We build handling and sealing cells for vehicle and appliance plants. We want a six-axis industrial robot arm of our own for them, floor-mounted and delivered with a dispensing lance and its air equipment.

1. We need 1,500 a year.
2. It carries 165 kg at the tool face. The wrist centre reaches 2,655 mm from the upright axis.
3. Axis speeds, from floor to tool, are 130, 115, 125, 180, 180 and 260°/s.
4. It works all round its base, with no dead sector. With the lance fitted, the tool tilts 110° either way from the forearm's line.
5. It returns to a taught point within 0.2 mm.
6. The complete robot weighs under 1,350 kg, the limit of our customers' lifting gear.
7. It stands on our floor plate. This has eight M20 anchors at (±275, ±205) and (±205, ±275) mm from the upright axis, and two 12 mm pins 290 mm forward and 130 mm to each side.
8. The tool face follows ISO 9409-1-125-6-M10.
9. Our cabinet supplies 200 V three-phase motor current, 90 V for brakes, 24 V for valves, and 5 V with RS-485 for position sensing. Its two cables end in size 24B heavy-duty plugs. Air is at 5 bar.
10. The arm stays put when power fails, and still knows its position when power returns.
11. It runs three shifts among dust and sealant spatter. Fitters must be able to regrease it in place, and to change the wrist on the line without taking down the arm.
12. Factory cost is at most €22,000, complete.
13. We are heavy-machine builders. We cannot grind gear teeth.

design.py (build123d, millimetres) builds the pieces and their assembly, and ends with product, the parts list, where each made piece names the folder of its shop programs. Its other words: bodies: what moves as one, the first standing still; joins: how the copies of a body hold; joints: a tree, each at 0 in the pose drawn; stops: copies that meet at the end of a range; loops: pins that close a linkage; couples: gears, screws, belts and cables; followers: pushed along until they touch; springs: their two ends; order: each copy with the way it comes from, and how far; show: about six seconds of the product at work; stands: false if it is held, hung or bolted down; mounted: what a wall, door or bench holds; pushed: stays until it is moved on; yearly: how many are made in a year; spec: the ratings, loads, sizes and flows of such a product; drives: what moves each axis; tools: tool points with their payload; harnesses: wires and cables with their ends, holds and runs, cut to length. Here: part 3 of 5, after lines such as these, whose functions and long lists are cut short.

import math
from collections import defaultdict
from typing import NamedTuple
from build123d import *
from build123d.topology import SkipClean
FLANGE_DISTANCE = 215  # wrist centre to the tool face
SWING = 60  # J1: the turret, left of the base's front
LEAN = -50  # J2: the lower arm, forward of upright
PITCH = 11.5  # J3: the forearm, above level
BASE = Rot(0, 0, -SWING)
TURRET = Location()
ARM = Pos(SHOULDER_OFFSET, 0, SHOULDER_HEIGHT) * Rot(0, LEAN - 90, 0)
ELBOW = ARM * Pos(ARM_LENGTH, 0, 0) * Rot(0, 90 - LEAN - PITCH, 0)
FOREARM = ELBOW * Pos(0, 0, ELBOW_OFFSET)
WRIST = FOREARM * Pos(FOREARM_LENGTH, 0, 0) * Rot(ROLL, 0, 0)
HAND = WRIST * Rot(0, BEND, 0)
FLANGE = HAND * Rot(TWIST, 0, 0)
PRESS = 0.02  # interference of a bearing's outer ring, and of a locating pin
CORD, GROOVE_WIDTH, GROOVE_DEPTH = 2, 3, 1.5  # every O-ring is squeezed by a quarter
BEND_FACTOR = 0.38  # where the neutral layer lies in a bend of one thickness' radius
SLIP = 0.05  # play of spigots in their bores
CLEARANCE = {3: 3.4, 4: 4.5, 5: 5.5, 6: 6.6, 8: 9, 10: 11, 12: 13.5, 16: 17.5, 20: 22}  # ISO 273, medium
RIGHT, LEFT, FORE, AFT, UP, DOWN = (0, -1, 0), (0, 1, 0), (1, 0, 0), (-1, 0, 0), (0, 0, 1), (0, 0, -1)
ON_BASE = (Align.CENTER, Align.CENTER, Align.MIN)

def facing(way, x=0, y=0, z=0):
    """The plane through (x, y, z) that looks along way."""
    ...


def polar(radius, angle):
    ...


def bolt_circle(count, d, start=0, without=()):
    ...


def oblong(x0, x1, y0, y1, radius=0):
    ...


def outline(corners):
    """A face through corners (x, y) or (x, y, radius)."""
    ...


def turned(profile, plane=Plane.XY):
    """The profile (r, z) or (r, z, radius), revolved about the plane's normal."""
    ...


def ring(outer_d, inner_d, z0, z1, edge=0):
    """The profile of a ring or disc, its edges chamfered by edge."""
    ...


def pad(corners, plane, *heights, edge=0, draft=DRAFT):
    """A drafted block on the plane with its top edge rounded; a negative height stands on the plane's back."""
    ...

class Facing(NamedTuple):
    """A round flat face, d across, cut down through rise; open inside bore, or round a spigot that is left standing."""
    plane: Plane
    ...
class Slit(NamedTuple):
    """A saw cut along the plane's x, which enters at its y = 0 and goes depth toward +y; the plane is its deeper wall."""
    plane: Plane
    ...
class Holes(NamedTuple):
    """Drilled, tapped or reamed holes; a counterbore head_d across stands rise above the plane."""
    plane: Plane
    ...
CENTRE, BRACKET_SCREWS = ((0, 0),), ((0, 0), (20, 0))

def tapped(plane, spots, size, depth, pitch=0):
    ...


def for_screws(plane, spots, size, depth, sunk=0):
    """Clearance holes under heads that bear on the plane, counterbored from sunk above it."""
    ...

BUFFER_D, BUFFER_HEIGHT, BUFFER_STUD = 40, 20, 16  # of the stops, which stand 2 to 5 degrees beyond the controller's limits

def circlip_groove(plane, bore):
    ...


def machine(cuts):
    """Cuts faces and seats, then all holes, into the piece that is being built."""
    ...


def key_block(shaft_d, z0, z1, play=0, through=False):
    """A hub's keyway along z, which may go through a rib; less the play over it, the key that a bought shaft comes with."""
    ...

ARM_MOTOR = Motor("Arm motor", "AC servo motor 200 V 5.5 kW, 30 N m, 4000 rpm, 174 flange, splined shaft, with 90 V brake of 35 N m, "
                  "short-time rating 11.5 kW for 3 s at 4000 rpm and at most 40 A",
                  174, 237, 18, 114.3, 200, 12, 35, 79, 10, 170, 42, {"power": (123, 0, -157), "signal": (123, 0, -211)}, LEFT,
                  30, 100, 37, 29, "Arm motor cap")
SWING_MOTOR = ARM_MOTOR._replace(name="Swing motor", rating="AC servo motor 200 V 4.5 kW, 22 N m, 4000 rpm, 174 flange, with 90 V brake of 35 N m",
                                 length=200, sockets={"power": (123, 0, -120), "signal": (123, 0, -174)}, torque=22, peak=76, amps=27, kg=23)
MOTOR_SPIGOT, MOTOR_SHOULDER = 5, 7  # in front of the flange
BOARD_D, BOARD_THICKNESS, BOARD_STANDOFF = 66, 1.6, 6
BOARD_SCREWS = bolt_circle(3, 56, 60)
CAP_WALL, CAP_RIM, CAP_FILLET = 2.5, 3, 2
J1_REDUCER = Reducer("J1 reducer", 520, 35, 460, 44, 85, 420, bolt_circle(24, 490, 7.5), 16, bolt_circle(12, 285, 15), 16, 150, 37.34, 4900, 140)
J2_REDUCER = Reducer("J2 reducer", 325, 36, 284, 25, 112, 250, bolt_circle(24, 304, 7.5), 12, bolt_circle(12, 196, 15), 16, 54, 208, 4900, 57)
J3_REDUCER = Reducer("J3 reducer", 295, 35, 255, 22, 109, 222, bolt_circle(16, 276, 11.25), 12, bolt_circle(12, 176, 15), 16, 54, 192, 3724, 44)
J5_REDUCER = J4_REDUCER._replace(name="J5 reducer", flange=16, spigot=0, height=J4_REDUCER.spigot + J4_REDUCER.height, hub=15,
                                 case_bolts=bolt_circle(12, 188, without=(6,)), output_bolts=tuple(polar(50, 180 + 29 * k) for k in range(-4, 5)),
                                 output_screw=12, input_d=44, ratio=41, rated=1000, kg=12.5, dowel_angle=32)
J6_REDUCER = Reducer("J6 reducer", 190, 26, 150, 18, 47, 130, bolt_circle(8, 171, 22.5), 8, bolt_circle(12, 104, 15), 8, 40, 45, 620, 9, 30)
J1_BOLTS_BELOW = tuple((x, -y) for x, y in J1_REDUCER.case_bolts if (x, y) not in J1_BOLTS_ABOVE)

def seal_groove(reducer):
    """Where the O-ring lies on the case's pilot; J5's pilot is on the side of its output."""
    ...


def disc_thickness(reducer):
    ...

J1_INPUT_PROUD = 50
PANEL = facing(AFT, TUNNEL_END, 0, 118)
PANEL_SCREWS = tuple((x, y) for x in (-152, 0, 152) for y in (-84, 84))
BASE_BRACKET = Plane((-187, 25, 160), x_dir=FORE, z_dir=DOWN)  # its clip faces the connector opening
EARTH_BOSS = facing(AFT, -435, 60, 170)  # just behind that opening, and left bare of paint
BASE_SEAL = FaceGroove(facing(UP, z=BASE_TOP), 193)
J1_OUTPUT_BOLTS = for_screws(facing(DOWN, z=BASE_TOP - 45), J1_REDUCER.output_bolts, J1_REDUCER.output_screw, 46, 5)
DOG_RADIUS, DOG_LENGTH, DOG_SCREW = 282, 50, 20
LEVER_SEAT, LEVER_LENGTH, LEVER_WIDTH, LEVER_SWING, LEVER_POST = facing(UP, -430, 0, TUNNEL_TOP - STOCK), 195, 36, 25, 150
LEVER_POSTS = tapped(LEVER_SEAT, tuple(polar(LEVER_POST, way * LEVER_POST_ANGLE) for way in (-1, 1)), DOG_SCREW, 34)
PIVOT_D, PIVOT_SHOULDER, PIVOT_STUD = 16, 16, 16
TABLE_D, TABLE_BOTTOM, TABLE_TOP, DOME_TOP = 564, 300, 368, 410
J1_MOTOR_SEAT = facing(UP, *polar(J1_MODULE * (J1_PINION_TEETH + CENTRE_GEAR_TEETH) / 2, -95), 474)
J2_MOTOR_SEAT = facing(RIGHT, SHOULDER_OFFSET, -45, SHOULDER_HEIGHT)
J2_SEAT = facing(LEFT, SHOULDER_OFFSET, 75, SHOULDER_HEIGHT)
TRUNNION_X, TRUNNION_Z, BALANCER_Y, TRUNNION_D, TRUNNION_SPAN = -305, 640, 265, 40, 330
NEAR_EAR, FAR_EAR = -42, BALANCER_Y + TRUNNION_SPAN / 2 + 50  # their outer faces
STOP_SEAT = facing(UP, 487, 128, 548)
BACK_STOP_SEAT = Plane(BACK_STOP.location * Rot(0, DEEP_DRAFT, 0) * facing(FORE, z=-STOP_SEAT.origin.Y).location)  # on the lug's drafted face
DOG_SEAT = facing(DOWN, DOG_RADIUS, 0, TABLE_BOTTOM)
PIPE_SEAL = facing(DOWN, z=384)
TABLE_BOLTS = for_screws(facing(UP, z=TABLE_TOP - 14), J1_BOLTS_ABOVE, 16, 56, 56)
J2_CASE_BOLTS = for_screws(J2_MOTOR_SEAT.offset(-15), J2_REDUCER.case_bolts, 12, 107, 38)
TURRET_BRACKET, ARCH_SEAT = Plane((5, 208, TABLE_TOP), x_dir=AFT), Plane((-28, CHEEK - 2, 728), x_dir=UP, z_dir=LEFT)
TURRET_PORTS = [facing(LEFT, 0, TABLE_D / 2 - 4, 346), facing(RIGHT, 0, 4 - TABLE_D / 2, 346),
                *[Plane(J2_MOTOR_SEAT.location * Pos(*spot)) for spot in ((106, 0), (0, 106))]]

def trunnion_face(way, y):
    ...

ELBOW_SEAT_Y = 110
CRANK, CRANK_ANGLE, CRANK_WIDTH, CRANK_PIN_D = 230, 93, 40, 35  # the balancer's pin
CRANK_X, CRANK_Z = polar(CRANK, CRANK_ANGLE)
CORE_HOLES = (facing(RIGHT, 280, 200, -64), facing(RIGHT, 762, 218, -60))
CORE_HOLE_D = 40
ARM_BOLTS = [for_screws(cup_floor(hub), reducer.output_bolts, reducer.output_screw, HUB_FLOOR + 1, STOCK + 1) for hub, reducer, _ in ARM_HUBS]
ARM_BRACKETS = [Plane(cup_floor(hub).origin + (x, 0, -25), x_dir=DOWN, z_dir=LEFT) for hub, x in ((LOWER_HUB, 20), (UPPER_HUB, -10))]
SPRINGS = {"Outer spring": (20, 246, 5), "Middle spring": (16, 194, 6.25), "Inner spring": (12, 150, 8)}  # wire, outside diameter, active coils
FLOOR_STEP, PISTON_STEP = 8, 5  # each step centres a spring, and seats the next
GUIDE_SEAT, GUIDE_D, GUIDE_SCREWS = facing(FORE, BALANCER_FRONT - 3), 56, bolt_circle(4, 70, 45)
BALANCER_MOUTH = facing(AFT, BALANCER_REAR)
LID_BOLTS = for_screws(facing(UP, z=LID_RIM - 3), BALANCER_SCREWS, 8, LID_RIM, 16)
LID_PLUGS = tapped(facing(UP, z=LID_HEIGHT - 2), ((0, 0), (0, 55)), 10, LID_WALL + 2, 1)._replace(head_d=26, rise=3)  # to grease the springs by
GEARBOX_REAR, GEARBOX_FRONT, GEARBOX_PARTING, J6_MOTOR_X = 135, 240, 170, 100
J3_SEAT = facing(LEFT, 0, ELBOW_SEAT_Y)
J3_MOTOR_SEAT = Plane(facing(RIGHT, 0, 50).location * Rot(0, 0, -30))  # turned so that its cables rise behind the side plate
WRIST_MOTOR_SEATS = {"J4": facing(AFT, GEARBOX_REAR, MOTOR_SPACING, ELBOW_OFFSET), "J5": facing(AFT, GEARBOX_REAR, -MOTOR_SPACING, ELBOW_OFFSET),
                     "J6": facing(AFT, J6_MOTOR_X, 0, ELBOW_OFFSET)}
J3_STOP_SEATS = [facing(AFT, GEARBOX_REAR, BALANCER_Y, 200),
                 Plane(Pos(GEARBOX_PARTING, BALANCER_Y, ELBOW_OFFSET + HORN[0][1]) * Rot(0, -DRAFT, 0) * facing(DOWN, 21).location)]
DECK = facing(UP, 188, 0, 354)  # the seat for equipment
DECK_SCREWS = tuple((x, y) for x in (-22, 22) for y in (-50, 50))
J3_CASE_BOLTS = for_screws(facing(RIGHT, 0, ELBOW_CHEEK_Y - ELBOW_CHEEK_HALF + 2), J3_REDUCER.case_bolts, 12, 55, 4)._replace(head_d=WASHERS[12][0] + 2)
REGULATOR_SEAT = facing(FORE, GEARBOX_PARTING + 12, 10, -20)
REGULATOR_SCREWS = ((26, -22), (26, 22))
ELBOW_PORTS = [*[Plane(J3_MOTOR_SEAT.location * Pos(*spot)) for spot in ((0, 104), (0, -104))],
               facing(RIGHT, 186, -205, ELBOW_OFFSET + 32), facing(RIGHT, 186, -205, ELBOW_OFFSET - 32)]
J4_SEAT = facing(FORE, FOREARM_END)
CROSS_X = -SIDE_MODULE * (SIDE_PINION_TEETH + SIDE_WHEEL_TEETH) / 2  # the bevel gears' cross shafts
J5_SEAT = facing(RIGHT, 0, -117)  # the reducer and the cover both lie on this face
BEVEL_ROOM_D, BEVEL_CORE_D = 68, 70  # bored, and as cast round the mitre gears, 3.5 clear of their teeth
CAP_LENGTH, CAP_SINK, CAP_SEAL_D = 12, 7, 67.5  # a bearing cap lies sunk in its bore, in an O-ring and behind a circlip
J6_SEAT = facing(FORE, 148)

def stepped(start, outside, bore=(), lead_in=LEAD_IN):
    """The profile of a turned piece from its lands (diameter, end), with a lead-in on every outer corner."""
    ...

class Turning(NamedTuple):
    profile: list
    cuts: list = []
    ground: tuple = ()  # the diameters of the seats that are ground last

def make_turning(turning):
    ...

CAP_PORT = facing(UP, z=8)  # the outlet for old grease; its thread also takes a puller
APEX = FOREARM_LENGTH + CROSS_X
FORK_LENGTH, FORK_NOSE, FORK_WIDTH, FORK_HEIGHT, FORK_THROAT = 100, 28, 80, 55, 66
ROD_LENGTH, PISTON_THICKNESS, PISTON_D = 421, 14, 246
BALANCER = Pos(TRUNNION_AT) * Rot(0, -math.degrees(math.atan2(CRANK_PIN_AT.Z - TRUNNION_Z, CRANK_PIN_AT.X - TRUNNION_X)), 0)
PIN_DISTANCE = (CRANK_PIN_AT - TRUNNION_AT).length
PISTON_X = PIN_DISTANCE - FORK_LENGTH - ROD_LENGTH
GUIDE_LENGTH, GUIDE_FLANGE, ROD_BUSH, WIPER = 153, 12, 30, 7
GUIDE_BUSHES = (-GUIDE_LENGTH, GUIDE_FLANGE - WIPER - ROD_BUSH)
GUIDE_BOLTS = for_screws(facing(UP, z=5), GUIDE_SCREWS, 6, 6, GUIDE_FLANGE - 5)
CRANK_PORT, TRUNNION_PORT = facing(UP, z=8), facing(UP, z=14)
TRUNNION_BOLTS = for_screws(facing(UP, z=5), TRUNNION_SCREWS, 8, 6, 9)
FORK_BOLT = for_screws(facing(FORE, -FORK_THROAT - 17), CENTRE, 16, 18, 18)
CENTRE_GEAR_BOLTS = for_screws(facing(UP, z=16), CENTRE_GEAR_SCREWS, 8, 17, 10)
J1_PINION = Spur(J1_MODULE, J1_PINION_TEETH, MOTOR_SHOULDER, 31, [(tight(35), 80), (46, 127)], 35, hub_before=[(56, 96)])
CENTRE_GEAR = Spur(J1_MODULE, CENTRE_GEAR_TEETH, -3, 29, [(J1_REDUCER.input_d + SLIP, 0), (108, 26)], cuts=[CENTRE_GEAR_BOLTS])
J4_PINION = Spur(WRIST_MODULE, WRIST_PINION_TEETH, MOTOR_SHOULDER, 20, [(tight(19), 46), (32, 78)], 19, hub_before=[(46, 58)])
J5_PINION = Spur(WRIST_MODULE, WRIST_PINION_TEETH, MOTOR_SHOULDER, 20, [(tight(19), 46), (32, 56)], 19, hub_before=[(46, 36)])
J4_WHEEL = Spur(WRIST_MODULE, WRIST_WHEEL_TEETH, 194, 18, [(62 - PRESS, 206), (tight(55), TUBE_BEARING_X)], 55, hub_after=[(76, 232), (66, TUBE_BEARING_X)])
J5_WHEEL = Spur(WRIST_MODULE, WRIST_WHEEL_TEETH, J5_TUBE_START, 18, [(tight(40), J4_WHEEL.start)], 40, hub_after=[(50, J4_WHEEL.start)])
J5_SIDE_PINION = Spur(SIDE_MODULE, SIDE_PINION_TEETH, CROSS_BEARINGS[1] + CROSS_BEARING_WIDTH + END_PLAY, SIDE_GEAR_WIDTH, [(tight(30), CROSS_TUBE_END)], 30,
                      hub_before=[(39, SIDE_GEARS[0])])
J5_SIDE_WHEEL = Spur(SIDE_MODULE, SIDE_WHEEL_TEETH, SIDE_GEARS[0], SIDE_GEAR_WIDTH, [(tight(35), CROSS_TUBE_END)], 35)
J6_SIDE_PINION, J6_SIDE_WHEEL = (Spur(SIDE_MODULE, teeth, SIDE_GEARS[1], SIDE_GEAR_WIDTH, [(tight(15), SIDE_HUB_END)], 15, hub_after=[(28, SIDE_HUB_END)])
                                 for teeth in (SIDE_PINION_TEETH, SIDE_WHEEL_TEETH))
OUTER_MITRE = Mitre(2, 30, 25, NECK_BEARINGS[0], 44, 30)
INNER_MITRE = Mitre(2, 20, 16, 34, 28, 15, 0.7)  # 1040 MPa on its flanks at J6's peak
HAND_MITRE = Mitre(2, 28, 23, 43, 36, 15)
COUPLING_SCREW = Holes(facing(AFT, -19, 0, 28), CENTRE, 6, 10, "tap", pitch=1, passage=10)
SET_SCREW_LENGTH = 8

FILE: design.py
def make_set_screw():
    with BuildPart() as screw:
        add(turned(ring(COUPLING_SCREW.d, 0, -SET_SCREW_LENGTH, 0)))
        with BuildSketch():
            RegularPolygon(1.5, 6, major_radius=False)
        extrude(amount=-3.5, mode=Mode.SUBTRACT)
    return screw.part


def make_coupling():
    """Rigid, keyed at both ends; a set screw keeps it on the motor of J6."""
    with BuildPart() as coupling:
        add(turned(stepped(MOTOR_SHOULDER, [(38, 70)], [(19.02, 46), (15.02, 70)])))
        add(key_block(19, MOTOR_SHOULDER, 46), mode=Mode.SUBTRACT)
        add(key_block(15, 46, 70), mode=Mode.SUBTRACT)
        machine([COUPLING_SCREW])
    return coupling.part


# ---------------------------------------------------------------- tool flange (ISO 9409-1-125-6-M10) and tool
FLANGE_THICKNESS = FLANGE_DISTANCE - J6_SEAT.origin.X - J6_REDUCER.height
TOOL_SCREWS, TOOL_DOWEL, TOOL_PILOT_D = bolt_circle(6, 125), (polar(125 / 2, 90),), 80
FLANGE_BOLTS = for_screws(facing(UP, z=FLANGE_THICKNESS - 12), J6_REDUCER.output_bolts, 8, 9, 12)
TOOL_FLANGE = Turning(stepped(-3, [(160, FLANGE_THICKNESS)], [(J6_REDUCER.output_d, 0), (TOOL_PILOT_D, FLANGE_THICKNESS)]),
                      [FLANGE_BOLTS, tapped(facing(UP, z=FLANGE_THICKNESS), TOOL_SCREWS, 10, 13),
                       Holes(facing(UP, z=FLANGE_THICKNESS), TOOL_DOWEL, 10, 12, "ream"),
                       J6_REDUCER.dowel_hole(facing(UP, z=FLANGE_THICKNESS), 1)._replace(depth=FLANGE_THICKNESS + 1)])
ADAPTER_HEIGHT, POST_SIDE, TOOL_KNEE, LANCE_ANGLE, LANCE_D = 34, 50, 369, 30, 20  # the knee lies far enough out for the valve to pass the forearm at 110 degrees of J5
ADAPTER_BOLTS = for_screws(facing(UP, z=10), TOOL_SCREWS, 10, 11, 12)
POST_SCREWS = ((-13, 0), (13, 0))
POST_BOLTS = for_screws(facing(DOWN, z=ADAPTER_HEIGHT - 15), POST_SCREWS, 8, 16, ADAPTER_HEIGHT - 9)
TOOL_ADAPTER = Turning(stepped(-6, [(TOOL_PILOT_D - SLIP, 0), (152, 22), (100, ADAPTER_HEIGHT)]),
                       [ADAPTER_BOLTS, POST_BOLTS, Holes(facing(DOWN), ((0, -125 / 2),), 10, 10, "ream")])
POST_LENGTH = TOOL_KNEE - FLANGE_DISTANCE - ADAPTER_HEIGHT
POST_END = Plane.XY.offset(POST_LENGTH).rotated((LANCE_ANGLE, 0, 0))
KNEE_SCREWS = ((0, -15), (0, 5))
POST_CUTS = [tapped(facing(DOWN), POST_SCREWS, 8, 18), tapped(POST_END, KNEE_SCREWS, 8, 18)]
LANCE_OFFSET, LANCE_TIP = 92, 174
TOOL_ARM_SPAN, TOOL_ARM_HEIGHT = (-29, 68), 45
TOOL_ARM_BOLTS = for_screws(facing(UP, z=20), KNEE_SCREWS, 8, 21, TOOL_ARM_HEIGHT - 20)
CLAMP_SCREWS, CLAMP_GRIP = tuple((x, y) for x in (-16, 16) for y in (-12, 12)), 38  # they hold the clamp to the arm's end
CLAMP_BOLTS = for_screws(facing(RIGHT, 0, TOOL_ARM_SPAN[1] - CLAMP_GRIP, TOOL_ARM_HEIGHT / 2), CLAMP_SCREWS, 6, CLAMP_GRIP + 1,
                         TOOL_ARM_SPAN[1] - TOOL_ARM_SPAN[0] - CLAMP_GRIP)
TOOL_ARM_CUTS = [TOOL_ARM_BOLTS, CLAMP_BOLTS]
# The clamp: a slit block with a guide sleeve above and below, about the lance and the middle of the arm
CLAMP_WIDTH, CLAMP_HEIGHT, CLAMP_SPAN = 55, 52, (TOOL_ARM_SPAN[1] - LANCE_OFFSET, 56)
CLAMP_SLEEVE_D, CLAMP_LENGTH, CLAMP_SLIT = 44, 112, 2
PINCH_SCREWS = ((0, -13), (0, 13))
PINCH_BOLTS = for_screws(facing(AFT, 9 - CLAMP_WIDTH / 2, 36), PINCH_SCREWS, 8, CLAMP_WIDTH / 2 - 9, 9)
CLAMP_CUTS = [
    *[Facing(facing(way).offset(CLAMP_HEIGHT / 2), 128, rise=(CLAMP_LENGTH - CLAMP_HEIGHT) / 2, spigot=CLAMP_SLEEVE_D) for way in (UP, DOWN)],
    Holes(facing(DOWN, z=-CLAMP_LENGTH / 2), CENTRE, LANCE_D, CLAMP_LENGTH + 1, "ream"),
    tapped(facing(RIGHT, 0, CLAMP_SPAN[0]), CLAMP_SCREWS, 6, 14),
    PINCH_BOLTS,
    tapped(PINCH_BOLTS.plane, PINCH_SCREWS, 8, CLAMP_WIDTH - 6),
    Slit(Plane((CLAMP_SLIT / 2, CLAMP_SPAN[1], 0), x_dir=DOWN, z_dir=AFT), CLAMP_LENGTH + 2, CLAMP_SPAN[1] - LANCE_D / 2 + 1, CLAMP_SLIT),
]
LANCE_COLLAR = (TOOL_ARM_HEIGHT - CLAMP_LENGTH) / 2
VALVE_Z, VALVE_HALF = -132, 48
NEEDLE_DRIVE = facing(LEFT, z=VALVE_Z - 32)
PILOT_LOOP, PILOT_RADIUS, PILOT_RISE = 60, 42, 26  # the pilot air line arches from the valve's head to its needle drive
# The inlet lies low on the valve, so that the hose passes the forearm at both ends of J5
HOSE_INLET = facing(AFT, z=VALVE_Z + VALVE_HALF - 15).offset(32)


def make_tool_post():
    with BuildPart() as post:
        Box(POST_SIDE, POST_SIDE, 2 * POST_LENGTH, align=ON_BASE)
        split(bisect_by=POST_END, keep=Keep.BOTTOM)
        machine(POST_CUTS)
    return post.part


def make_tool_arm():
    with BuildPart() as arm:
        extrude(outline(oblong(-POST_SIDE / 2, POST_SIDE / 2, *TOOL_ARM_SPAN)), TOOL_ARM_HEIGHT)
        machine(TOOL_ARM_CUTS)
    return arm.part


def make_lance_clamp():
    with BuildPart() as clamp:
        extrude(outline(oblong(-CLAMP_WIDTH / 2, CLAMP_WIDTH / 2, *CLAMP_SPAN)), CLAMP_LENGTH / 2, both=True)
        machine(CLAMP_CUTS)
    return clamp.part


def make_lance():
    lands = [(LANCE_D, LANCE_COLLAR - 10), (28, LANCE_COLLAR), (LANCE_D, LANCE_COLLAR + CLAMP_LENGTH + 2), (13, LANCE_TIP - 66)]
    return make_turning(Turning(stepped(VALVE_Z + VALVE_HALF, lands, [(6, LANCE_TIP - 66)])))


def make_nozzle():
    return make_turning(Turning(stepped(LANCE_TIP - 66, [(18, LANCE_TIP - 8), (8, LANCE_TIP)], [(3, LANCE_TIP)])))


def make_dispensing_valve():
    head, foot = VALVE_Z - VALVE_HALF, VALVE_Z + VALVE_HALF
    crown = NEEDLE_DRIVE.origin.Z - PILOT_RISE
    with BuildPart() as valve:
        add(turned([(0, head), (25, head, 9), (25, VALVE_Z - 6, 20), (15, VALVE_Z + 14, 10), (15, foot, 2), (0, foot)]))
        add(turned(ring(22, 0, -32, 0, 1), HOSE_INLET))
        add(turned(stepped(0, [(18, 48), (32, 112), (25, 160)]), NEEDLE_DRIVE))
        for way, d in ((-1, 8), (1, 14)):
            add(turned(ring(d, 0, 0, PILOT_RISE, 1), facing(UP, 0, PILOT_LOOP + way * PILOT_RADIUS, crown)))
        with BuildSketch(facing(UP, 0, PILOT_LOOP - PILOT_RADIUS, crown)):
            Circle(2)
        revolve(axis=Axis((0, PILOT_LOOP, crown), FORE), revolution_arc=180)
    return valve.part


# ---------------------------------------------------------------- sheet metal, drawn in the flat; every bend is 90 degrees up, at a radius of one thickness
class Sheet(NamedTuple):
    thickness: float
    corners: list
    holes: list  # (diameter, spots)
    bends: list = []  # the y of each bend line
    windows: list = []
    cuts: list = []  # tapped after bending


def bend_allowance(thickness):
    return math.pi / 2 * thickness * (1 + BEND_FACTOR)


def bend_line(thickness, outside):
    """The bend line of a flange whose outer face stands at y = outside."""
    return outside - 2 * thickness + bend_allowance(thickness) / 2


def on_flange(thickness, outside, height):
    """The flat y of a point that high on such a flange."""
    return outside + height - 4 * thickness + bend_allowance(thickness)

def make_sheet(sheet):
    t, half = sheet.thickness, bend_allowance(sheet.thickness) / 2
    with BuildSketch() as flat:
        add(outline(sheet.corners))
        for corners in sheet.windows:
            add(outline(corners), mode=Mode.SUBTRACT)
        for d, spots in sheet.holes:
            with Locations(*spots):
                Circle(d / 2, mode=Mode.SUBTRACT)
    web = flat.sketch
    with BuildPart() as piece:
        for line in sheet.bends:
            way = math.copysign(1, line)
            start, end = line - way * half, line + way * half
            flange = flat.sketch & outline(oblong(-1000, 1000, end, way * 1000))
            zone = (flat.sketch & outline(oblong(-1000, 1000, start, end))).bounding_box()
            web -= outline(oblong(-1000, 1000, start, way * 1000))
            revolve(Plane.XZ.offset(-start) * outline(oblong(zone.min.X, zone.max.X, 0, t)), Axis((0, start, 2 * t), (way, 0, 0)), 90)
            extrude(Pos(0, start + way * 2 * t, 2 * t) * Rot(90 * way, 0, 0) * Pos(0, -end) * flange, t, dir=(0, -way, 0))
        extrude(web, t, dir=UP)
        machine(sheet.cuts)
    return piece.part


# Each of these carries a cushioned clip for the harness
BRACKET_REACH, BRACKET_HEIGHT, CLIP_HEIGHT, STRAP_DROP = 45, 62, 50, 68
BRACKET_HOLES = [(CLEARANCE[6], tuple((y, -x) for x, y in BRACKET_SCREWS))]
CABLE_BRACKET = Sheet(3, oblong(-15, 15, -32, on_flange(3, BRACKET_REACH, BRACKET_HEIGHT), 5), BRACKET_HOLES, [bend_line(3, BRACKET_REACH)],
                      cuts=[tapped(facing(LEFT, 0, BRACKET_REACH, CLIP_HEIGHT), CENTRE, 6, 6)])
CABLE_STRAP = Sheet(4, oblong(-12, 12, -32, STRAP_DROP + 12, 5), BRACKET_HOLES, cuts=[tapped(facing(UP, 0, STRAP_DROP, 4), CENTRE, 6, 7)])

LEVER_WASHER = 3
STOP_LEVER = Sheet(12, oblong(-20, LEVER_LENGTH, -LEVER_WIDTH / 2, LEVER_WIDTH / 2, 16), [(PIVOT_D + 0.4, CENTRE)])

# The connector plate at the base's rear
SOCKETS_X, SOCKET_SCREWS = (-105, -45), tuple((x, y) for x in (-16, 16) for y in (-65, 65))  # size 24B bulkhead housings
BATTERY_X, BATTERY_SCREWS, AIR_INLET, EARTH_SCREW = 85, ((0, -54), (0, 54)), (10, -35), (10, 35)
BATTERY_SPOUT = 7
FITTING_SCREWS = (*[(at + x, y) for at in SOCKETS_X for x, y in SOCKET_SCREWS], *[(BATTERY_X, y) for _, y in BATTERY_SCREWS])
CONNECTOR_PLATE = Sheet(4, oblong(-165, 165, -96, 96, 8), [(CLEARANCE[6], PANEL_SCREWS), (12, ((BATTERY_X, 0),))],
                        windows=[oblong(x - 17.5, x + 17.5, -56, 56, 3) for x in SOCKETS_X],
                        cuts=[tapped(facing(UP, z=4), spots, size, 7, pitch)
                              for spots, size, pitch in ((FITTING_SCREWS, 4, 0.7), ((EARTH_SCREW,), 6, 1), ((AIR_INLET,), 14, 1))])

# The side plate: its shelf lies on the elbow's deck, and it is drawn from above that, with z downward
SIDE_Y, SHELF = 270, 6
SHELF_TOP = DECK.origin.Z + SHELF
BOX_X, BOX_Y, BOX_LENGTH, BOX_WIDTH, BOX_HEIGHT = 44, -160, 220, 200, 134
HOSE_CLIPS, SHELF_BRACKET = ((-40, -50), (39, -50)), (70, -10)
TIE_HOLES = ((-117, 69), (-152, 8), (-145, -44), (-118, -97))  # along its bulge, for the user's lines
BOX_SCREWS = tuple((x, y) for x in (-75, 75) for y in (-70, 70))


def down_side(z):
    return on_flange(SHELF, SIDE_Y, SHELF_TOP - z)


SIDE_PLATE = Sheet(SHELF, [(30, -70, 10), (232, -70, 15), (232, 110, 30), (158, 230, 20), (132, 240), (132, down_side(335)), (80, down_side(-198), 12),
                           (-62, down_side(-198), 40), (-152, down_side(-75), 120), (-168, down_side(20), 60), (-128, down_side(96), 30),
                           (-76, down_side(116), 8), (-76, 60, 10), (30, 60, 15)],
                   [(CLEARANCE[10], tuple((DECK.origin.X + x, y) for x, y in DECK_SCREWS)),
                    (CLEARANCE[6], tuple((BOX_X + x, y - BOX_Y) for x, y in BOX_SCREWS)), (11, tuple((x, down_side(z)) for x, z in TIE_HOLES))],
                   [bend_line(SHELF, SIDE_Y)],
                   cuts=[tapped(Plane((SHELF_BRACKET[0], -SHELF_BRACKET[1], 0), x_dir=LEFT, z_dir=DOWN), BRACKET_SCREWS, 6, SHELF + 3),
                         tapped(facing(LEFT, 0, SIDE_Y, SHELF_TOP), HOSE_CLIPS, 6, SHELF + 3)])


def down_hood(depth):
    return on_flange(1.5, BOX_WIDTH / 2, depth)


HOOD = Sheet(1.5, oblong(-BOX_LENGTH / 2, BOX_LENGTH / 2, -down_hood(40), down_hood(BOX_HEIGHT - 12), 4),
             [(CLEARANCE[6], BOX_SCREWS), (20, ((-20, down_hood(42)), (-24, down_hood(90)), (14, down_hood(88)))),
              (8, tuple((x, down_hood(z)) for x in (50, 66, 82) for z in (40, 60, 80)))],
             [-bend_line(1.5, BOX_WIDTH / 2), bend_line(1.5, BOX_WIDTH / 2)],
             [oblong(-94, -52, down_hood(z), down_hood(z + 28), 4) for z in (32, 72)])
CONDUIT_D, CONDUIT_CLIP = 23, Plane((372, 112, 408), x_dir=UP, z_dir=RIGHT)
UPRIGHT_Y = CONDUIT_CLIP.origin.Y + SHELF
UPRIGHT_END = on_flange(SHELF, UPRIGHT_Y, 66)
HOSE_BRACKET = Sheet(SHELF, [(148, 15, 6), (400, 15, 6), (400, UPRIGHT_END, 8), (290, UPRIGHT_END, 8), (290, 100), (230, 85, 10), (148, 85, 6)],
                     [(CLEARANCE[10], tuple((DECK.origin.X + x, y) for x, y in DECK_SCREWS if y > 0))], [bend_line(SHELF, UPRIGHT_Y)],
                     cuts=[tapped(facing(LEFT, CONDUIT_CLIP.origin.X, UPRIGHT_Y, CONDUIT_CLIP.origin.Z - SHELF_TOP), CENTRE, 6, SHELF + 3)])


# ---------------------------------------------------------------- bought fittings
VALVE_TOP = BOX_HEIGHT - HOOD.thickness
VALVE_THREADS = [tapped(facing(DOWN), BOX_SCREWS, 6, 12), tapped(facing(UP, z=VALVE_TOP), BOX_SCREWS, 6, 12)]
VALVE_FRONT = BOX_LENGTH / 2 - 6
VALVE_PORTS = {"air in": (facing(FORE, VALVE_FRONT, -70, 45), 16, 30), "air out": (facing(FORE, VALVE_FRONT, 70, 85), 16, 30),
               "signal": (facing(LEFT, -80, BOX_WIDTH / 2 - 4, 78), 16, 12)}  # face, diameter, length
# The regulator's bracket lies on z = 0, with y upward; its diaphragm case and its gauge look along -x
DIAPHRAGM, GAUGE, SHUT_OFF = facing(AFT, -48, -20, 20), facing(AFT, -14, -42, 96), facing(LEFT, -16, 0, 66)
DIAPHRAGM_D, DIAPHRAGM_DEPTH, GAUGE_D, GAUGE_DEPTH, SHUT_OFF_TOP = 92, 36, 84, 30, 72
REGULATOR_PORTS = {"in": facing(AFT, -92, 34, 24), "out": facing(AFT, -48, 56, SHUT_OFF.origin.Z)}


def make_valve_unit():
    with BuildPart() as unit:
        Box(BOX_LENGTH + 8, BOX_WIDTH, 10, align=ON_BASE)
        Box(BOX_LENGTH - 12, BOX_WIDTH - 8, VALVE_TOP, align=ON_BASE)
        for face, d, length in VALVE_PORTS.values():
            add(turned(ring(d, 0, -1, length, 0.5), face))
        add(turned(stepped(0, [(20, 14), (44, 62), (30, 88)]), facing(FORE, VALVE_FRONT, -55, 100)))  # metering knob
        machine(VALVE_THREADS)
    return unit.part


def make_regulator():
    with BuildPart() as regulator:
        extrude(outline(oblong(-20, 33, -29, 29, 7)), 3)
        add(pad(oblong(-50, 12, -46, 44, 12), Plane.XY.offset(4), 48, edge=8, draft=0))
        extrude(outline(oblong(-20, 12, -29, 29, 7)), 5)
        add(turned([(0, 0), (DIAPHRAGM_D / 2, 0, 12), (DIAPHRAGM_D / 2, DIAPHRAGM_DEPTH, 4), (0, DIAPHRAGM_DEPTH)], DIAPHRAGM))
        add(pad(oblong(0, 66, -36, 32, 14), DIAPHRAGM.offset(7), DIAPHRAGM_DEPTH - 9, edge=5, draft=0))  # port block
        add(turned([(0, 0), (20, 0, 8), (20, SHUT_OFF_TOP, 4), (0, SHUT_OFF_TOP)], SHUT_OFF))
        add(pad(oblong(-10, 10, -10, 50, 9), GAUGE, -16, draft=0))  # the gauge's elbow
        for port in REGULATOR_PORTS.values():
            add(turned(ring(15, 0, -20, 0, 0.5), port))
        machine([for_screws(facing(UP, z=3), REGULATOR_SCREWS, 6, 4)])
    return regulator.part


def make_bonnet():
    """The domed spring case, with the knob that sets the pressure."""
    r, foot = DIAPHRAGM_D / 2 - 6, DIAPHRAGM_DEPTH
    with BuildPart() as bonnet:
        add(turned([(0, foot), (r, foot), (r - 2, foot + 30, 20), (16, foot + 30), (16, foot + 46, 5), (0, foot + 46)]))
    return bonnet.part


def make_shut_off_knob():
    with BuildPart() as knob:
        add(turned([(0, SHUT_OFF_TOP), (19, SHUT_OFF_TOP, 3), (19, SHUT_OFF_TOP + 38, 10), (0, SHUT_OFF_TOP + 38)]))
    return knob.part


def make_gauge_case():
    r = GAUGE_D / 2
    with BuildPart() as case:
        add(turned([(0, 0), (r, 0, 8), (r, GAUGE_DEPTH, 2), (r - 6, GAUGE_DEPTH), (r - 6, GAUGE_DEPTH - 6), (0, GAUGE_DEPTH - 6)]))
    return case.part


def make_gauge():
    return make_turning(Turning(ring(GAUGE_D - 12, 0, GAUGE_DEPTH - 6, GAUGE_DEPTH - 2)))


def make_p_clip(d, width=14):
    """Its foot lies on z = 0 round the screw; the hose runs along y."""
    with BuildPart() as clip:
        extrude(outline(oblong(-8, d / 2 + 9, -width / 2, width / 2)), 2)
        add(turned(ring(d + 3, d, -width / 2, width / 2), facing(LEFT, d / 2 + 9, 0, d / 2 + 2.5)))
        Hole(CLEARANCE[6] / 2)
    return clip.part


def make_main_socket():
    with BuildPart() as socket:
        extrude(outline(oblong(-22, 22, -70, 70, 4)), 4)
        extrude(outline(oblong(-20, 20, -59, 59, 4)), 28)
        extrude(outline(oblong(-17, 17, -55, 55, 3)), -16)
        extrude(Plane.XY.offset(14) * outline(oblong(-17, 17, -55, 55, 2)), 14, mode=Mode.SUBTRACT)
        with Locations(*SOCKET_SCREWS):
            Hole(CLEARANCE[4] / 2)
    return socket.part


def make_battery_case():
    with BuildPart() as case:
        extrude(outline(oblong(-40, 40, -46, 46, 6)), 70)
        extrude(outline(oblong(-12, 12, -61, 61, 4)), 4)
        add(turned(ring(11.4, 0, -BATTERY_SPOUT, 0)))  # the leads' grommet
        with Locations(*BATTERY_SCREWS):
            Hole(CLEARANCE[4] / 2)
    return case.part


def make_air_inlet():
    with BuildPart() as inlet:
        add(turned(ring(14, 5.5, -18, 22, 0.5)))
        with BuildSketch():
            RegularPolygon(9.5, 6, major_radius=False)
            Circle(6, mode=Mode.SUBTRACT)
        extrude(amount=6)
    return inlet.part


def make_core_plug():
    skirt, wall = CORE_HOLE_D / 2 + 0.9, 3.5
    with BuildPart() as plug:
        add(turned([(0, 0), (skirt - wall, 0), (skirt - wall, -12), (skirt - 1.5, -12), (skirt, -10), (skirt, 0), (25, 0), (25, 5, 3), (0, 5)]))
    return plug.part


def make_buffer():
    with BuildPart() as buffer:
        add(turned([(0, -BUFFER_STUD), (5, -BUFFER_STUD), (5, 0), (BUFFER_D / 2, 0), (BUFFER_D / 2, BUFFER_HEIGHT, 3), (0, BUFFER_HEIGHT)]))
    return buffer.part


def make_shoulder_screw():
    """ISO 7379; its shoulder stands on z = 0."""
    top = PIVOT_SHOULDER + 11
    with BuildPart() as screw:
        add(turned(stepped(-PIVOT_STUD, [(12, 0), (PIVOT_D, PIVOT_SHOULDER), (24, top)], lead_in=0.3)))
        with BuildSketch(Plane.XY.offset(top)):
            RegularPolygon(4, 6, major_radius=False)
        extrude(amount=-6, mode=Mode.SUBTRACT)
    return screw.part


def make_dowel(d, length):
    """ISO 2338."""
    return make_turning(Turning(ring(d, 0, 0, length, 0.5)))


def make_diamond_pin(d, length):
    """Its head bears only on two lands, along y: it clocks a piece that a pilot or a round dowel already locates."""
    r, shank = d / 2, (d + PRESS) / 2
    with BuildPart() as pin:
        add(turned([(0, 0), (shank - 0.5, 0), (shank, 0.5), (shank, length / 2), (0, length / 2)]))
        with BuildSketch(Plane.XY.offset(length / 2)):
            Circle(r - 0.01)
            Polygon((0.7 * r, 0), (0, 1.5 * r), (-0.7 * r, 0), (0, -1.5 * r), align=None, mode=Mode.INTERSECT)
        extrude(amount=length / 2)
        chamfer(pin.faces().sort_by(Axis.Z)[-1].edges(), 0.5)
    return pin.part


# ================================================================ assembly: where each copy lies, what it moves with, and how it goes in
PLACES, BODIES, JOINS, JOINTS, COUPLES, MOTORS = defaultdict(list), defaultdict(list), [], [], [], {}
FLIP = Rot(180, 0, 0)


def point(frame, x=0, y=0, z=0):
    return [round(v, 3) for v in (frame * Pos(x, y, z)).position]


def heading(frame, way):
    return [round(v, 6) for v in ((frame * Pos(*way)).position - frame.position).normalized()]


def fit(piece, body, *places):
    """Places copies of a piece on a body, and gives their names."""
    names = [f"{piece}-{len(PLACES[piece]) + k}" for k in range(1, len(places) + 1)]
    PLACES[piece] += places
    BODIES[body] += names
    return names


def last(piece):
    return f"{piece}-{len(PLACES[piece])}"


def put(copies, frame=TURRET, way=UP, travel=60):
    return {"put": copies, "from": heading(frame, way), "travel": travel}


def slide(piece, body, place, way=UP, travel=60):
    return put(fit(piece, body, place), place, way, travel)


def press(piece, body, place, into, way=UP, travel=60, join="press"):
    step = slide(piece, body, place, way, travel)
    JOINS.append([last(piece), last(into), join])
    return step


def o_ring(d, body, place, way=UP, travel=60):
    return slide(f"O-ring {d:g}x{CORD}", body, place, way, travel)


def face_seal(groove, body, frame, travel=20):
    return o_ring(groove.d, body, frame * groove.plane.offset(-GROOVE_DEPTH / 2).location, UP, travel)


def circlip(groove, body, frame, travel=30):
    return slide(f"Circlip {groove.bore}", body, frame * groove.plane.location, UP, travel)


def screws(size, length, body, frame, spots=CENTRE, kind="Screw"):
    """Screws whose heads bear on the frame's plane."""
    return put(fit(f"{kind} M{size}x{length}", body, *[frame * Pos(*spot) for spot in spots]), frame, UP, length + 2)


def bolt(size, length, body, frame, holes, kind="Screw"):
    step = screws(size, length, body, frame * holes.plane.location, holes.spots, kind)
    return {**step, "travel": step["travel"] + holes.rise}


def sideways(step, frame, way, travel):
    """The step, for a piece that must first be brought in from the side."""
    return {"put": step["put"], "path": [[v * step["travel"] for v in step["from"]], [v * travel for v in heading(frame, way)]]}


def flange_screws(size, length, body, frame, holes):
    """Screws behind a neck: the upper ones are brought in from above, the lower ones from below."""
    return [sideways(screws(size, length, body, frame * holes.plane.location, [spot for spot in holes.spots if spot[1] * way[2] > 0], "Washer screw"),
                     frame, way, 160) for way in (UP, DOWN)]


def group(name, steps, frame, way, travel):
    return [{"group": name, "steps": steps}, put(["@" + name], frame, way, travel)]


def key(shaft, which, body, frame, then=None):
    """Lays a key in its seat; then is the way along the shaft by which it is brought into a housing."""
    seat = shaft.cuts[which]
    place = frame * seat.plane.offset(-seat.depth).location
    step = slide(f"Key {seat.width}x{seat.length}", body, place, UP, seat.depth + 0.5)
    return sideways(step, frame, then, 80) if then else step


def ports(body, frame, planes):
    """Grease nipples and outlet plugs, in turn."""
    return [slide("Drain plug" if k % 2 else "Grease nipple", body, frame * plane.location, UP, 16) for k, plane in enumerate(planes)]


def hinge(name, on, moves, frame, way=UP, travel=None, at=0):
    JOINTS.append({"name": name, "type": "hinge", "on": on, "moves": moves, "at": point(frame), "axis": heading(frame, way),
                   **({"range": [end - at for end in travel]} if travel else {})})


def meshed(driver, driver_gear, shaft, gear, contact):
    """The shaft's frame, turned so that its gear's teeth fall between the driver's at the contact, and its turns for one of the driver."""
    angles, pushes = [], []
    for frame in (Plane(driver), Plane(shaft)):
        spot = frame.to_local_coords(Vector(contact))
        angles.append(math.degrees(math.atan2(spot.Y, spot.X)))
        pushes.append(frame.z_dir.cross(Vector(contact) - frame.origin))
    ratio = math.copysign(driver_gear.teeth / gear.teeth, pushes[0].dot(pushes[1]))
    return shaft * Rot(0, 0, angles[1] - ratio * angles[0] - 180 / gear.teeth), ratio


def midway(a, b):
    return (a.position + b.position) / 2


def reducer_unit(reducer, place, case_body, carrier_body, input_body, carrier_turn=0, input_place=None):
    """A reducer as it is delivered, with the O-ring rolled onto its pilot and the locating pin pressed into its output."""
    name, (low, high) = reducer.name, reducer.disc_room
    carrier, groove, dowel = place * Rot(0, 0, carrier_turn), seal_groove(reducer), reducer.dowel_hole(reducer.face, 1)
    unit = [*fit(f"{name} case", case_body, place), *fit(f"{name} carrier", carrier_body, carrier), *fit(f"{name} input", input_body, input_place or place),
            *fit(f"{name} cycloid disc", carrier_body, *[carrier * Pos(0, 0, z) for z in (low, high - disc_thickness(reducer))]),
            *fit(f"{name} main bearing", carrier_body, *[carrier * Pos(0, 0, z) for z in (low - reducer.bearing_width, high)])]
    pin = carrier * dowel.places()[0] * Pos(0, 0, -dowel.d) * Rot(0, 0, reducer.dowel_angle)
    return [{"put": unit}, o_ring(reducer.seal_d, case_body, place * Pos(0, 0, groove), DOWN if groove < 0 else UP),
            press(f"Diamond pin {dowel.d}x{2 * dowel.d}", carrier_body, pin, f"{name} carrier")]


def motor_steps(joint, motor, place, body, rotor, pinion=None):
    """Builds the pinion and then the encoder onto a motor, and bolts it to its seat."""
    name, spinning, back = motor.name, f"{joint} rotor", place * Pos(0, 0, -motor.length) * FLIP
    steps = [
        {"put": [*[copy for part in ("frame", "stator", "brake") for copy in fit(f"{name} {part}", body, place)],
                 *fit(f"{name} bearing", body, *[place * Pos(0, 0, z) for z in (-24, 6 - motor.length)]), *fit(f"{name} rotor", spinning, rotor)]},
        face_seal(motor.flange_seal, body, place, 90),
    ]
    if pinion:  # pressed on while the motor's back is open: the shaft's rear end stands on a tubular anvil, and the bearings take none of the force
        end = rotor * Pos(0, 0, motor.shaft + 1)
        steps += [press(pinion, spinning, rotor, f"{name} rotor", UP, 90), slide(f"End washer M{motor.end_thread}", spinning, end),
                  {**screws(motor.end_thread, {10: 25, 6: 16}[motor.end_thread], spinning, end * Pos(0, 0, 3)), "travel": 80}]
    steps += [
        put(fit("Board spacer", body, *[back * Pos(*spot) for spot in BOARD_SCREWS]), back),
        slide("Encoder board", body, back * Pos(0, 0, BOARD_STANDOFF)),
        screws(3, 12, body, back * Pos(0, 0, BOARD_STANDOFF + BOARD_THICKNESS), BOARD_SCREWS),
        face_seal(motor.cap_seal, body, place),
        slide(motor.cap, body, back),
        screws(4, 10, body, back * Pos(0, 0, CAP_RIM), motor.cap_screws),
    ]
    if joint == "J6":
        on_shaft = facing(AFT, -19 / 2 - SET_SCREW_LENGTH, 0, COUPLING_SCREW.plane.origin.Z)
        steps += [slide("Coupling", spinning, rotor), slide("Set screw", spinning, rotor * on_shaft.location, UP, 12)]
    MOTORS[joint] = {"motor": motor, "place": place, "back": back, "board": last("Encoder board"),
                     **{part: last(f"{name} {part}") for part in ("frame", "stator", "rotor")}}
    return [*group(f"{joint} motor", steps, place, DOWN, 150),
            screws(motor.screw, {12: 40, 8: 25}[motor.screw], body, place * Pos(0, 0, -motor.flange) * FLIP, motor.bolts)]


def bearing_cap(name, body, place):
    steps = [slide("Bearing cap", body, place), press("Bearing 6902", body, place * Pos(0, 0, -11), "Bearing cap", DOWN),
             slide("Drain plug", body, place * CAP_PORT.location, UP, 16)]
    return [o_ring(CAP_SEAL_D, body, place * Pos(0, 0, -CAP_LENGTH / 2), UP, 30), *group(name, steps, place, UP, 40),
            circlip(circlip_groove(Plane.XY, BEVEL_ROOM_D), body, place)]


# Motors and reducers, each with its z toward its output
J1_MOTOR = J1_MOTOR_SEAT.location * FLIP * Rot(0, 0, 180)
J2_MOTOR = J2_MOTOR_SEAT.location * FLIP * Rot(0, 0, 90)
J3_MOTOR = ELBOW * J3_MOTOR_SEAT.location * FLIP * Rot(0, 0, 180)
J4_MOTOR, J5_MOTOR, J6_MOTOR = (ELBOW * seat.location * FLIP * Rot(0, 0, 90) for seat in WRIST_MOTOR_SEATS.values())
J1_UNIT = facing(DOWN, z=TABLE_BOTTOM).location
J2_UNIT, J3_UNIT, J4_UNIT, J6_UNIT = J2_SEAT.location, ELBOW * J3_SEAT.location, FOREARM * J4_SEAT.location, HAND * J6_SEAT.location
J5_UNIT = WRIST * J5_SEAT.offset(J5_REDUCER.flange).location * FLIP

# Shafts, each turned into mesh with the one before
CENTRE_AXLE = Pos(0, 0, TABLE_BOTTOM + J1_INPUT_PROUD)
LONG_SHAFTS = FOREARM * facing(FORE).location
CROSS_AXIS, BEND_AXIS = WRIST * facing(RIGHT, CROSS_X).location, WRIST * facing(RIGHT).location
J1_ROTOR, J1_STAGE = meshed(CENTRE_AXLE, CENTRE_GEAR, J1_MOTOR, J1_PINION, midway(CENTRE_AXLE, J1_MOTOR))
J4_ROTOR, ELBOW_STAGE = meshed(LONG_SHAFTS, J4_WHEEL, J4_MOTOR, J4_PINION, midway(LONG_SHAFTS, J4_MOTOR))
J5_ROTOR, _ = meshed(LONG_SHAFTS, J5_WHEEL, J5_MOTOR, J5_PINION, midway(LONG_SHAFTS, J5_MOTOR))
J6_ROTOR = LONG_SHAFTS * Pos(0, 0, J6_MOTOR_X)
J5_CROSS, J5_CROSS_STAGE = meshed(LONG_SHAFTS, OUTER_MITRE, CROSS_AXIS, OUTER_MITRE, point(WRIST, CROSS_X - 30, -30))
J5_INPUT, SIDE_STAGE = meshed(J5_CROSS, J5_SIDE_PINION, BEND_AXIS, J5_SIDE_WHEEL, midway(CROSS_AXIS, BEND_AXIS))
J6_CROSS, J6_CROSS_STAGE = meshed(LONG_SHAFTS, INNER_MITRE, CROSS_AXIS, INNER_MITRE, point(WRIST, CROSS_X - 20, 20))
J6_THROUGH, _ = meshed(J6_CROSS, J6_SIDE_PINION, BEND_AXIS, J6_SIDE_WHEEL, midway(CROSS_AXIS, BEND_AXIS))
J6_INPUT, HAND_STAGE = meshed(J6_THROUGH, HAND_MITRE, HAND * facing(FORE).location, HAND_MITRE, point(HAND, 28, 28))
NECK_SHAFTS = LONG_SHAFTS * Pos(0, 0, APEX) * FLIP

# Covers, dress pack and tool
PANEL_FACE = BASE * PANEL.offset(CONNECTOR_PLATE.thickness).location
BASE_EARTH, PLATE_EARTH = BASE * EARTH_BOSS.location, BASE * PANEL.location * Pos(*EARTH_SCREW) * FLIP
EARTH_WASHER, LUG = 0.7, 1  # thicknesses
BALANCER_AXIS = BALANCER * facing(FORE).location
FORK = BALANCER * Pos(PIN_DISTANCE, 0, 0)
CRANK_PIN_HEAD = FORK * facing(LEFT, 0, FORK_WIDTH / 2).location
COVER = WRIST * J5_SEAT.location
TOOL_FACE = FLANGE * facing(FORE, FLANGE_DISTANCE).location
TOOL_POST = TOOL_FACE * Pos(0, 0, ADAPTER_HEIGHT)
TOOL_ARM = TOOL_POST * POST_END.location
LANCE = TOOL_ARM * Pos(0, LANCE_OFFSET)
LANCE_CLAMP = LANCE * Pos(0, 0, TOOL_ARM_HEIGHT / 2)
SHELF_FACE = ELBOW * Pos(0, 0, SHELF_TOP)
VALVE_UNIT = SHELF_FACE * Pos(BOX_X, BOX_Y)
REGULATOR = ELBOW * REGULATOR_SEAT.location
AIR_CLIPS = [ELBOW * Plane((x, SHELF - SIDE_Y, z), x_dir=DOWN, z_dir=LEFT).location for x, z in HOSE_CLIPS]
LEVER = BASE * LEVER_SEAT.offset(LEVER_WASHER).location
HARNESS_CLIPS = {"Trunk clip": 30, "Arm clip": 25}


class Clamp(NamedTuple):
    body: str
    carrier: str
    seat: Location
    clip: str
    place: Location  # of the clip, on its carrier
    approach: tuple = ()  # the side from which clip and screw are brought in, where the way is not straight


def on_upright(way, turn):
    """A clip's place on the outer (AFT) or inner (FORE) face of a bracket's upright."""
    return facing(way, CABLE_BRACKET.thickness * (way == FORE) - BRACKET_REACH, 0, CLIP_HEIGHT).location * Rot(0, 0, turn)


CLAMPS = {  # one on each side of J1, J2 and J3
    "base": Clamp("base", "Cable bracket", BASE * BASE_BRACKET.location, "Trunk clip", on_upright(AFT, -90)),
    "arch": Clamp("turret", "Cable strap", ARCH_SEAT.location, "Trunk clip", Pos(-STRAP_DROP, 0, CABLE_STRAP.thickness) * Rot(0, 0, 90), UP),
    "table": Clamp("turret", "Cable bracket", TURRET_BRACKET.location, "Arm clip", on_upright(FORE, 100)),
    "lower hub": Clamp("lower arm", "Cable bracket", ARM * ARM_BRACKETS[0].location, "Arm clip", on_upright(FORE, 143), LEFT),
    "upper hub": Clamp("lower arm", "Cable bracket", ARM * ARM_BRACKETS[1].location, "Arm clip", on_upright(FORE, 24), LEFT),
    "shelf": Clamp("elbow", "Cable bracket", SHELF_FACE * Pos(*SHELF_BRACKET) * Rot(0, 0, -90), "Arm clip", on_upright(AFT, -90)),
}
CLIPS = {}


def cable_bracket(where):
    body, carrier, seat, *_ = CLAMPS[where]
    thickness = (CABLE_STRAP if where == "arch" else CABLE_BRACKET).thickness
    return [slide(carrier, body, seat * Rot(0, 0, 90), UP, 30), screws(6, 12, body, seat * Pos(0, 0, thickness), BRACKET_SCREWS)]


def harness_clip(where):
    body, _, seat, clip, place, approach = CLAMPS[where]
    steps = [slide(clip, body, seat * place, UP, 20), {**screws(6, 8, body, seat * place * Pos(0, 0, 2)), "travel": 45}]
    CLIPS[where] = (last(clip), seat * place, HARNESS_CLIPS[clip])
    return [sideways(step, TURRET, approach, 200) if approach else step for step in steps]


def earth_point(seat):
    """A toothed washer bites into the metal; the wire's ring terminal lies between it and the screw's head."""
    return [slide("Earth lock washer", "base", seat, UP, 10), slide("Earth screw", "base", seat * Pos(0, 0, EARTH_WASHER + LUG), UP, 12)]


def base_and_turret():
    """The reducer is bolted under the turret first; both are then hoisted onto the base, which stands on trestles."""
    gearing = [*reducer_unit(J1_REDUCER, J1_UNIT, "turret", "base", "centre gear", SWING),
               slide("Centre gear", "centre gear", CENTRE_AXLE, UP, 80), bolt(8, 30, "centre gear", CENTRE_AXLE, CENTRE_GEAR_BOLTS)]
    turret = [
        slide("Turret", "turret", TURRET),
        press("Pipe seal", "turret", PIPE_SEAL.offset(-12).location, "Turret", UP, 120),
        *group("J1 reducer", gearing, TURRET, DOWN, 100),
        screws(16, 60, "turret", J1_UNIT * Pos(0, 0, J1_REDUCER.flange), J1_BOLTS_BELOW),
        bolt(16, 80, "turret", TURRET, TABLE_BOLTS),
        slide("Dog sleeve", "turret", DOG_SEAT.location),
        screws(DOG_SCREW, DOG_LENGTH + 30, "turret", DOG_SEAT.offset(DOG_LENGTH).location),
    ]
    return [
        *cable_bracket("base"),
        press("Cable pipe", "base", BASE, "Base"),
        slide("Lever washer", "base", BASE * LEVER_SEAT.location),
        slide("Stop lever", "stop lever", LEVER),
        slide("Lever pivot", "base", BASE * LEVER_SEAT.location),
        bolt(DOG_SCREW, 30, "base", BASE, LEVER_POSTS),
        face_seal(BASE_SEAL, "base", BASE),
        *group("turret", turret, TURRET, UP, 220),
        bolt(16, 70, "base", BASE, J1_OUTPUT_BOLTS),
        *cable_bracket("arch"),
        *cable_bracket("table"),
        *ports("turret", TURRET, TURRET_PORTS),
        *[slide("Stop buffer", "turret", seat.location, UP, 20) for seat in (STOP_SEAT, BACK_STOP_SEAT)],
        *motor_steps("J1", SWING_MOTOR, J1_MOTOR, "turret", J1_ROTOR, "J1 pinion"),
    ]


def after_harness():
    """The harness is clamped; the connector plate is wired while it hangs outside, and goes on last."""
    plate = [
        slide("Connector plate", "base", BASE * PANEL.location),
        *[slide(socket, "base", PANEL_FACE * Pos(x, 0)) for socket, x in zip(("Power socket", "Signal socket"), SOCKETS_X)],
        slide("Battery case", "base", PANEL_FACE * Pos(BATTERY_X, 0)),
        screws(4, 8, "base", PANEL_FACE * Pos(0, 0, 4), FITTING_SCREWS),
        slide("Air inlet", "base", PANEL_FACE * Pos(*AIR_INLET)),
    ]
    return [
        *[step for where in CLAMPS for step in harness_clip(where)],
        *earth_point(BASE_EARTH),
        *group("connector plate", [*plate, *earth_point(PLATE_EARTH)], PANEL_FACE, UP, 60),
        screws(6, 12, "base", PANEL_FACE, PANEL_SCREWS),
    ]


def shoulder():
    arm = [
        slide("Lower arm", "lower arm", ARM),
        press("Crank bush", "lower arm", ARM * facing(LEFT, CRANK_X, BALANCER_Y - CRANK_WIDTH / 2, CRANK_Z).location, "Lower arm"),
        *[press("Core plug", "lower arm", ARM * face.location, "Lower arm") for face in CORE_HOLES],
    ]
    return [
        *group("J2 reducer", reducer_unit(J2_REDUCER, J2_UNIT, "turret", "lower arm", "J2 rotor", carrier_turn=LEAN - 90), TURRET, LEFT, 130),
        bolt(12, 130, "turret", TURRET, J2_CASE_BOLTS),
        *group("lower arm", arm, TURRET, LEFT, 40),
        bolt(16, 65, "lower arm", ARM, ARM_BOLTS[0]),
        *cable_bracket("lower hub"),
        *motor_steps("J2", ARM_MOTOR, J2_MOTOR, "turret", J2_UNIT * Pos(0, 0, J2_MOTOR_SEAT.origin.Y - J2_SEAT.origin.Y)),
    ]

def balancer():
    piston, lid, guide = BALANCER_AXIS * Pos(0, 0, PISTON_X), BALANCER * BALANCER_MOUTH.location, BALANCER * GUIDE_SEAT.location
    ears = {"Near trunnion": trunnion_face(RIGHT, NEAR_EAR).location, "Far trunnion": trunnion_face(LEFT, FAR_EAR).location}
    cylinder = [
        slide("Balancer case", "balancer", BALANCER),
        *group("rod guide", [slide("Rod guide", "balancer", guide),
                             *[press("Rod bush", "balancer", guide * Pos(0, 0, z), "Rod guide", way) for z, way in zip(GUIDE_BUSHES, (DOWN, UP))],
                             press("Rod wiper", "balancer", guide * Pos(0, 0, GUIDE_FLANGE - WIPER), "Rod guide")], guide, UP, GUIDE_LENGTH + 10),
        bolt(6, 16, "balancer", guide, GUIDE_BOLTS),
        *[press("Trunnion bush", "balancer", BALANCER * facing(way).offset(TRUNNION_SPAN / 2).location, "Balancer case") for way in (LEFT, RIGHT)],
        # The middle spring is wound left-handed
        *[slide(spring, "balancer", piston * Pos(0, 0, k * PISTON_STEP), DOWN, 420) for k, spring in enumerate(SPRINGS)],
        # A press holds the piston down against the springs until the fork is screwed on, and a spacer on the rod until the crank pin is in
        *group("piston", [slide("Balancer rod", "balancer rod", piston), slide("Piston", "balancer rod", piston, DOWN),
                          screws(16, 45, "balancer rod", piston * Pos(0, 0, -PISTON_THICKNESS) * FLIP)], piston, DOWN, 580),
        slide("Rod fork", "balancer rod", FORK, FORE),
        bolt(16, 45, "balancer rod", FORK, FORK_BOLT),
        slide("Balancer lid", "balancer", lid),
        bolt(8, 25, "balancer", lid, LID_BOLTS),
        put(fit("Drain plug", "balancer", *[lid * place for place in LID_PLUGS.places()]), lid, UP, 16),
    ]
    return [
        *group("balancer", cylinder, BALANCER, AFT, 700),
        *[step for pin, place in ears.items() for step in (slide(pin, "turret", place, UP, 170), bolt(8, 16, "turret", place, TRUNNION_BOLTS))],
        slide("Crank pin", "balancer rod", CRANK_PIN_HEAD, UP, 90),
        sideways(slide("End washer M10", "balancer rod", CRANK_PIN_HEAD * Pos(0, 0, -FORK_WIDTH) * FLIP, UP, 4), TURRET, (-0.6, -0.5, 0.6), 220),
        screws(10, 25, "balancer rod", CRANK_PIN_HEAD * Pos(0, 0, -FORK_WIDTH - 3) * FLIP),
        *[step for place in ears.values() for step in ports("turret", place, [TRUNNION_PORT])],
        *ports("balancer rod", CRANK_PIN_HEAD, [CRANK_PORT]),
    ]


def elbow():
    return [
        *group("J3 reducer", reducer_unit(J3_REDUCER, J3_UNIT, "elbow", "lower arm", "J3 rotor", carrier_turn=LEAN + PITCH - 90), ELBOW, RIGHT, 40),
        bolt(16, 65, "lower arm", ARM, ARM_BOLTS[1]),
        *cable_bracket("upper hub"),
        slide("Elbow casing", "elbow", ELBOW, RIGHT, 80),
        bolt(12, 80, "elbow", ELBOW, J3_CASE_BOLTS, "Washer screw"),
        *[slide("Stop buffer", "elbow", ELBOW * seat.location, UP, 20) for seat in J3_STOP_SEATS],
        *ports("elbow", ELBOW, ELBOW_PORTS),
        *motor_steps("J3", ARM_MOTOR, J3_MOTOR, "elbow", J3_UNIT * Pos(0, 0, J3_MOTOR_SEAT.origin.Y - ELBOW_SEAT_Y)),
    ]


def geared_shaft(piece, shaft, body, frame, mitre, mitre_place, which=0, way=DOWN):
    """A shaft with its mitre gear keyed and pressed on."""
    return [slide(piece, body, frame), key(shaft, which, body, frame), press(mitre, body, mitre_place, piece, way)]
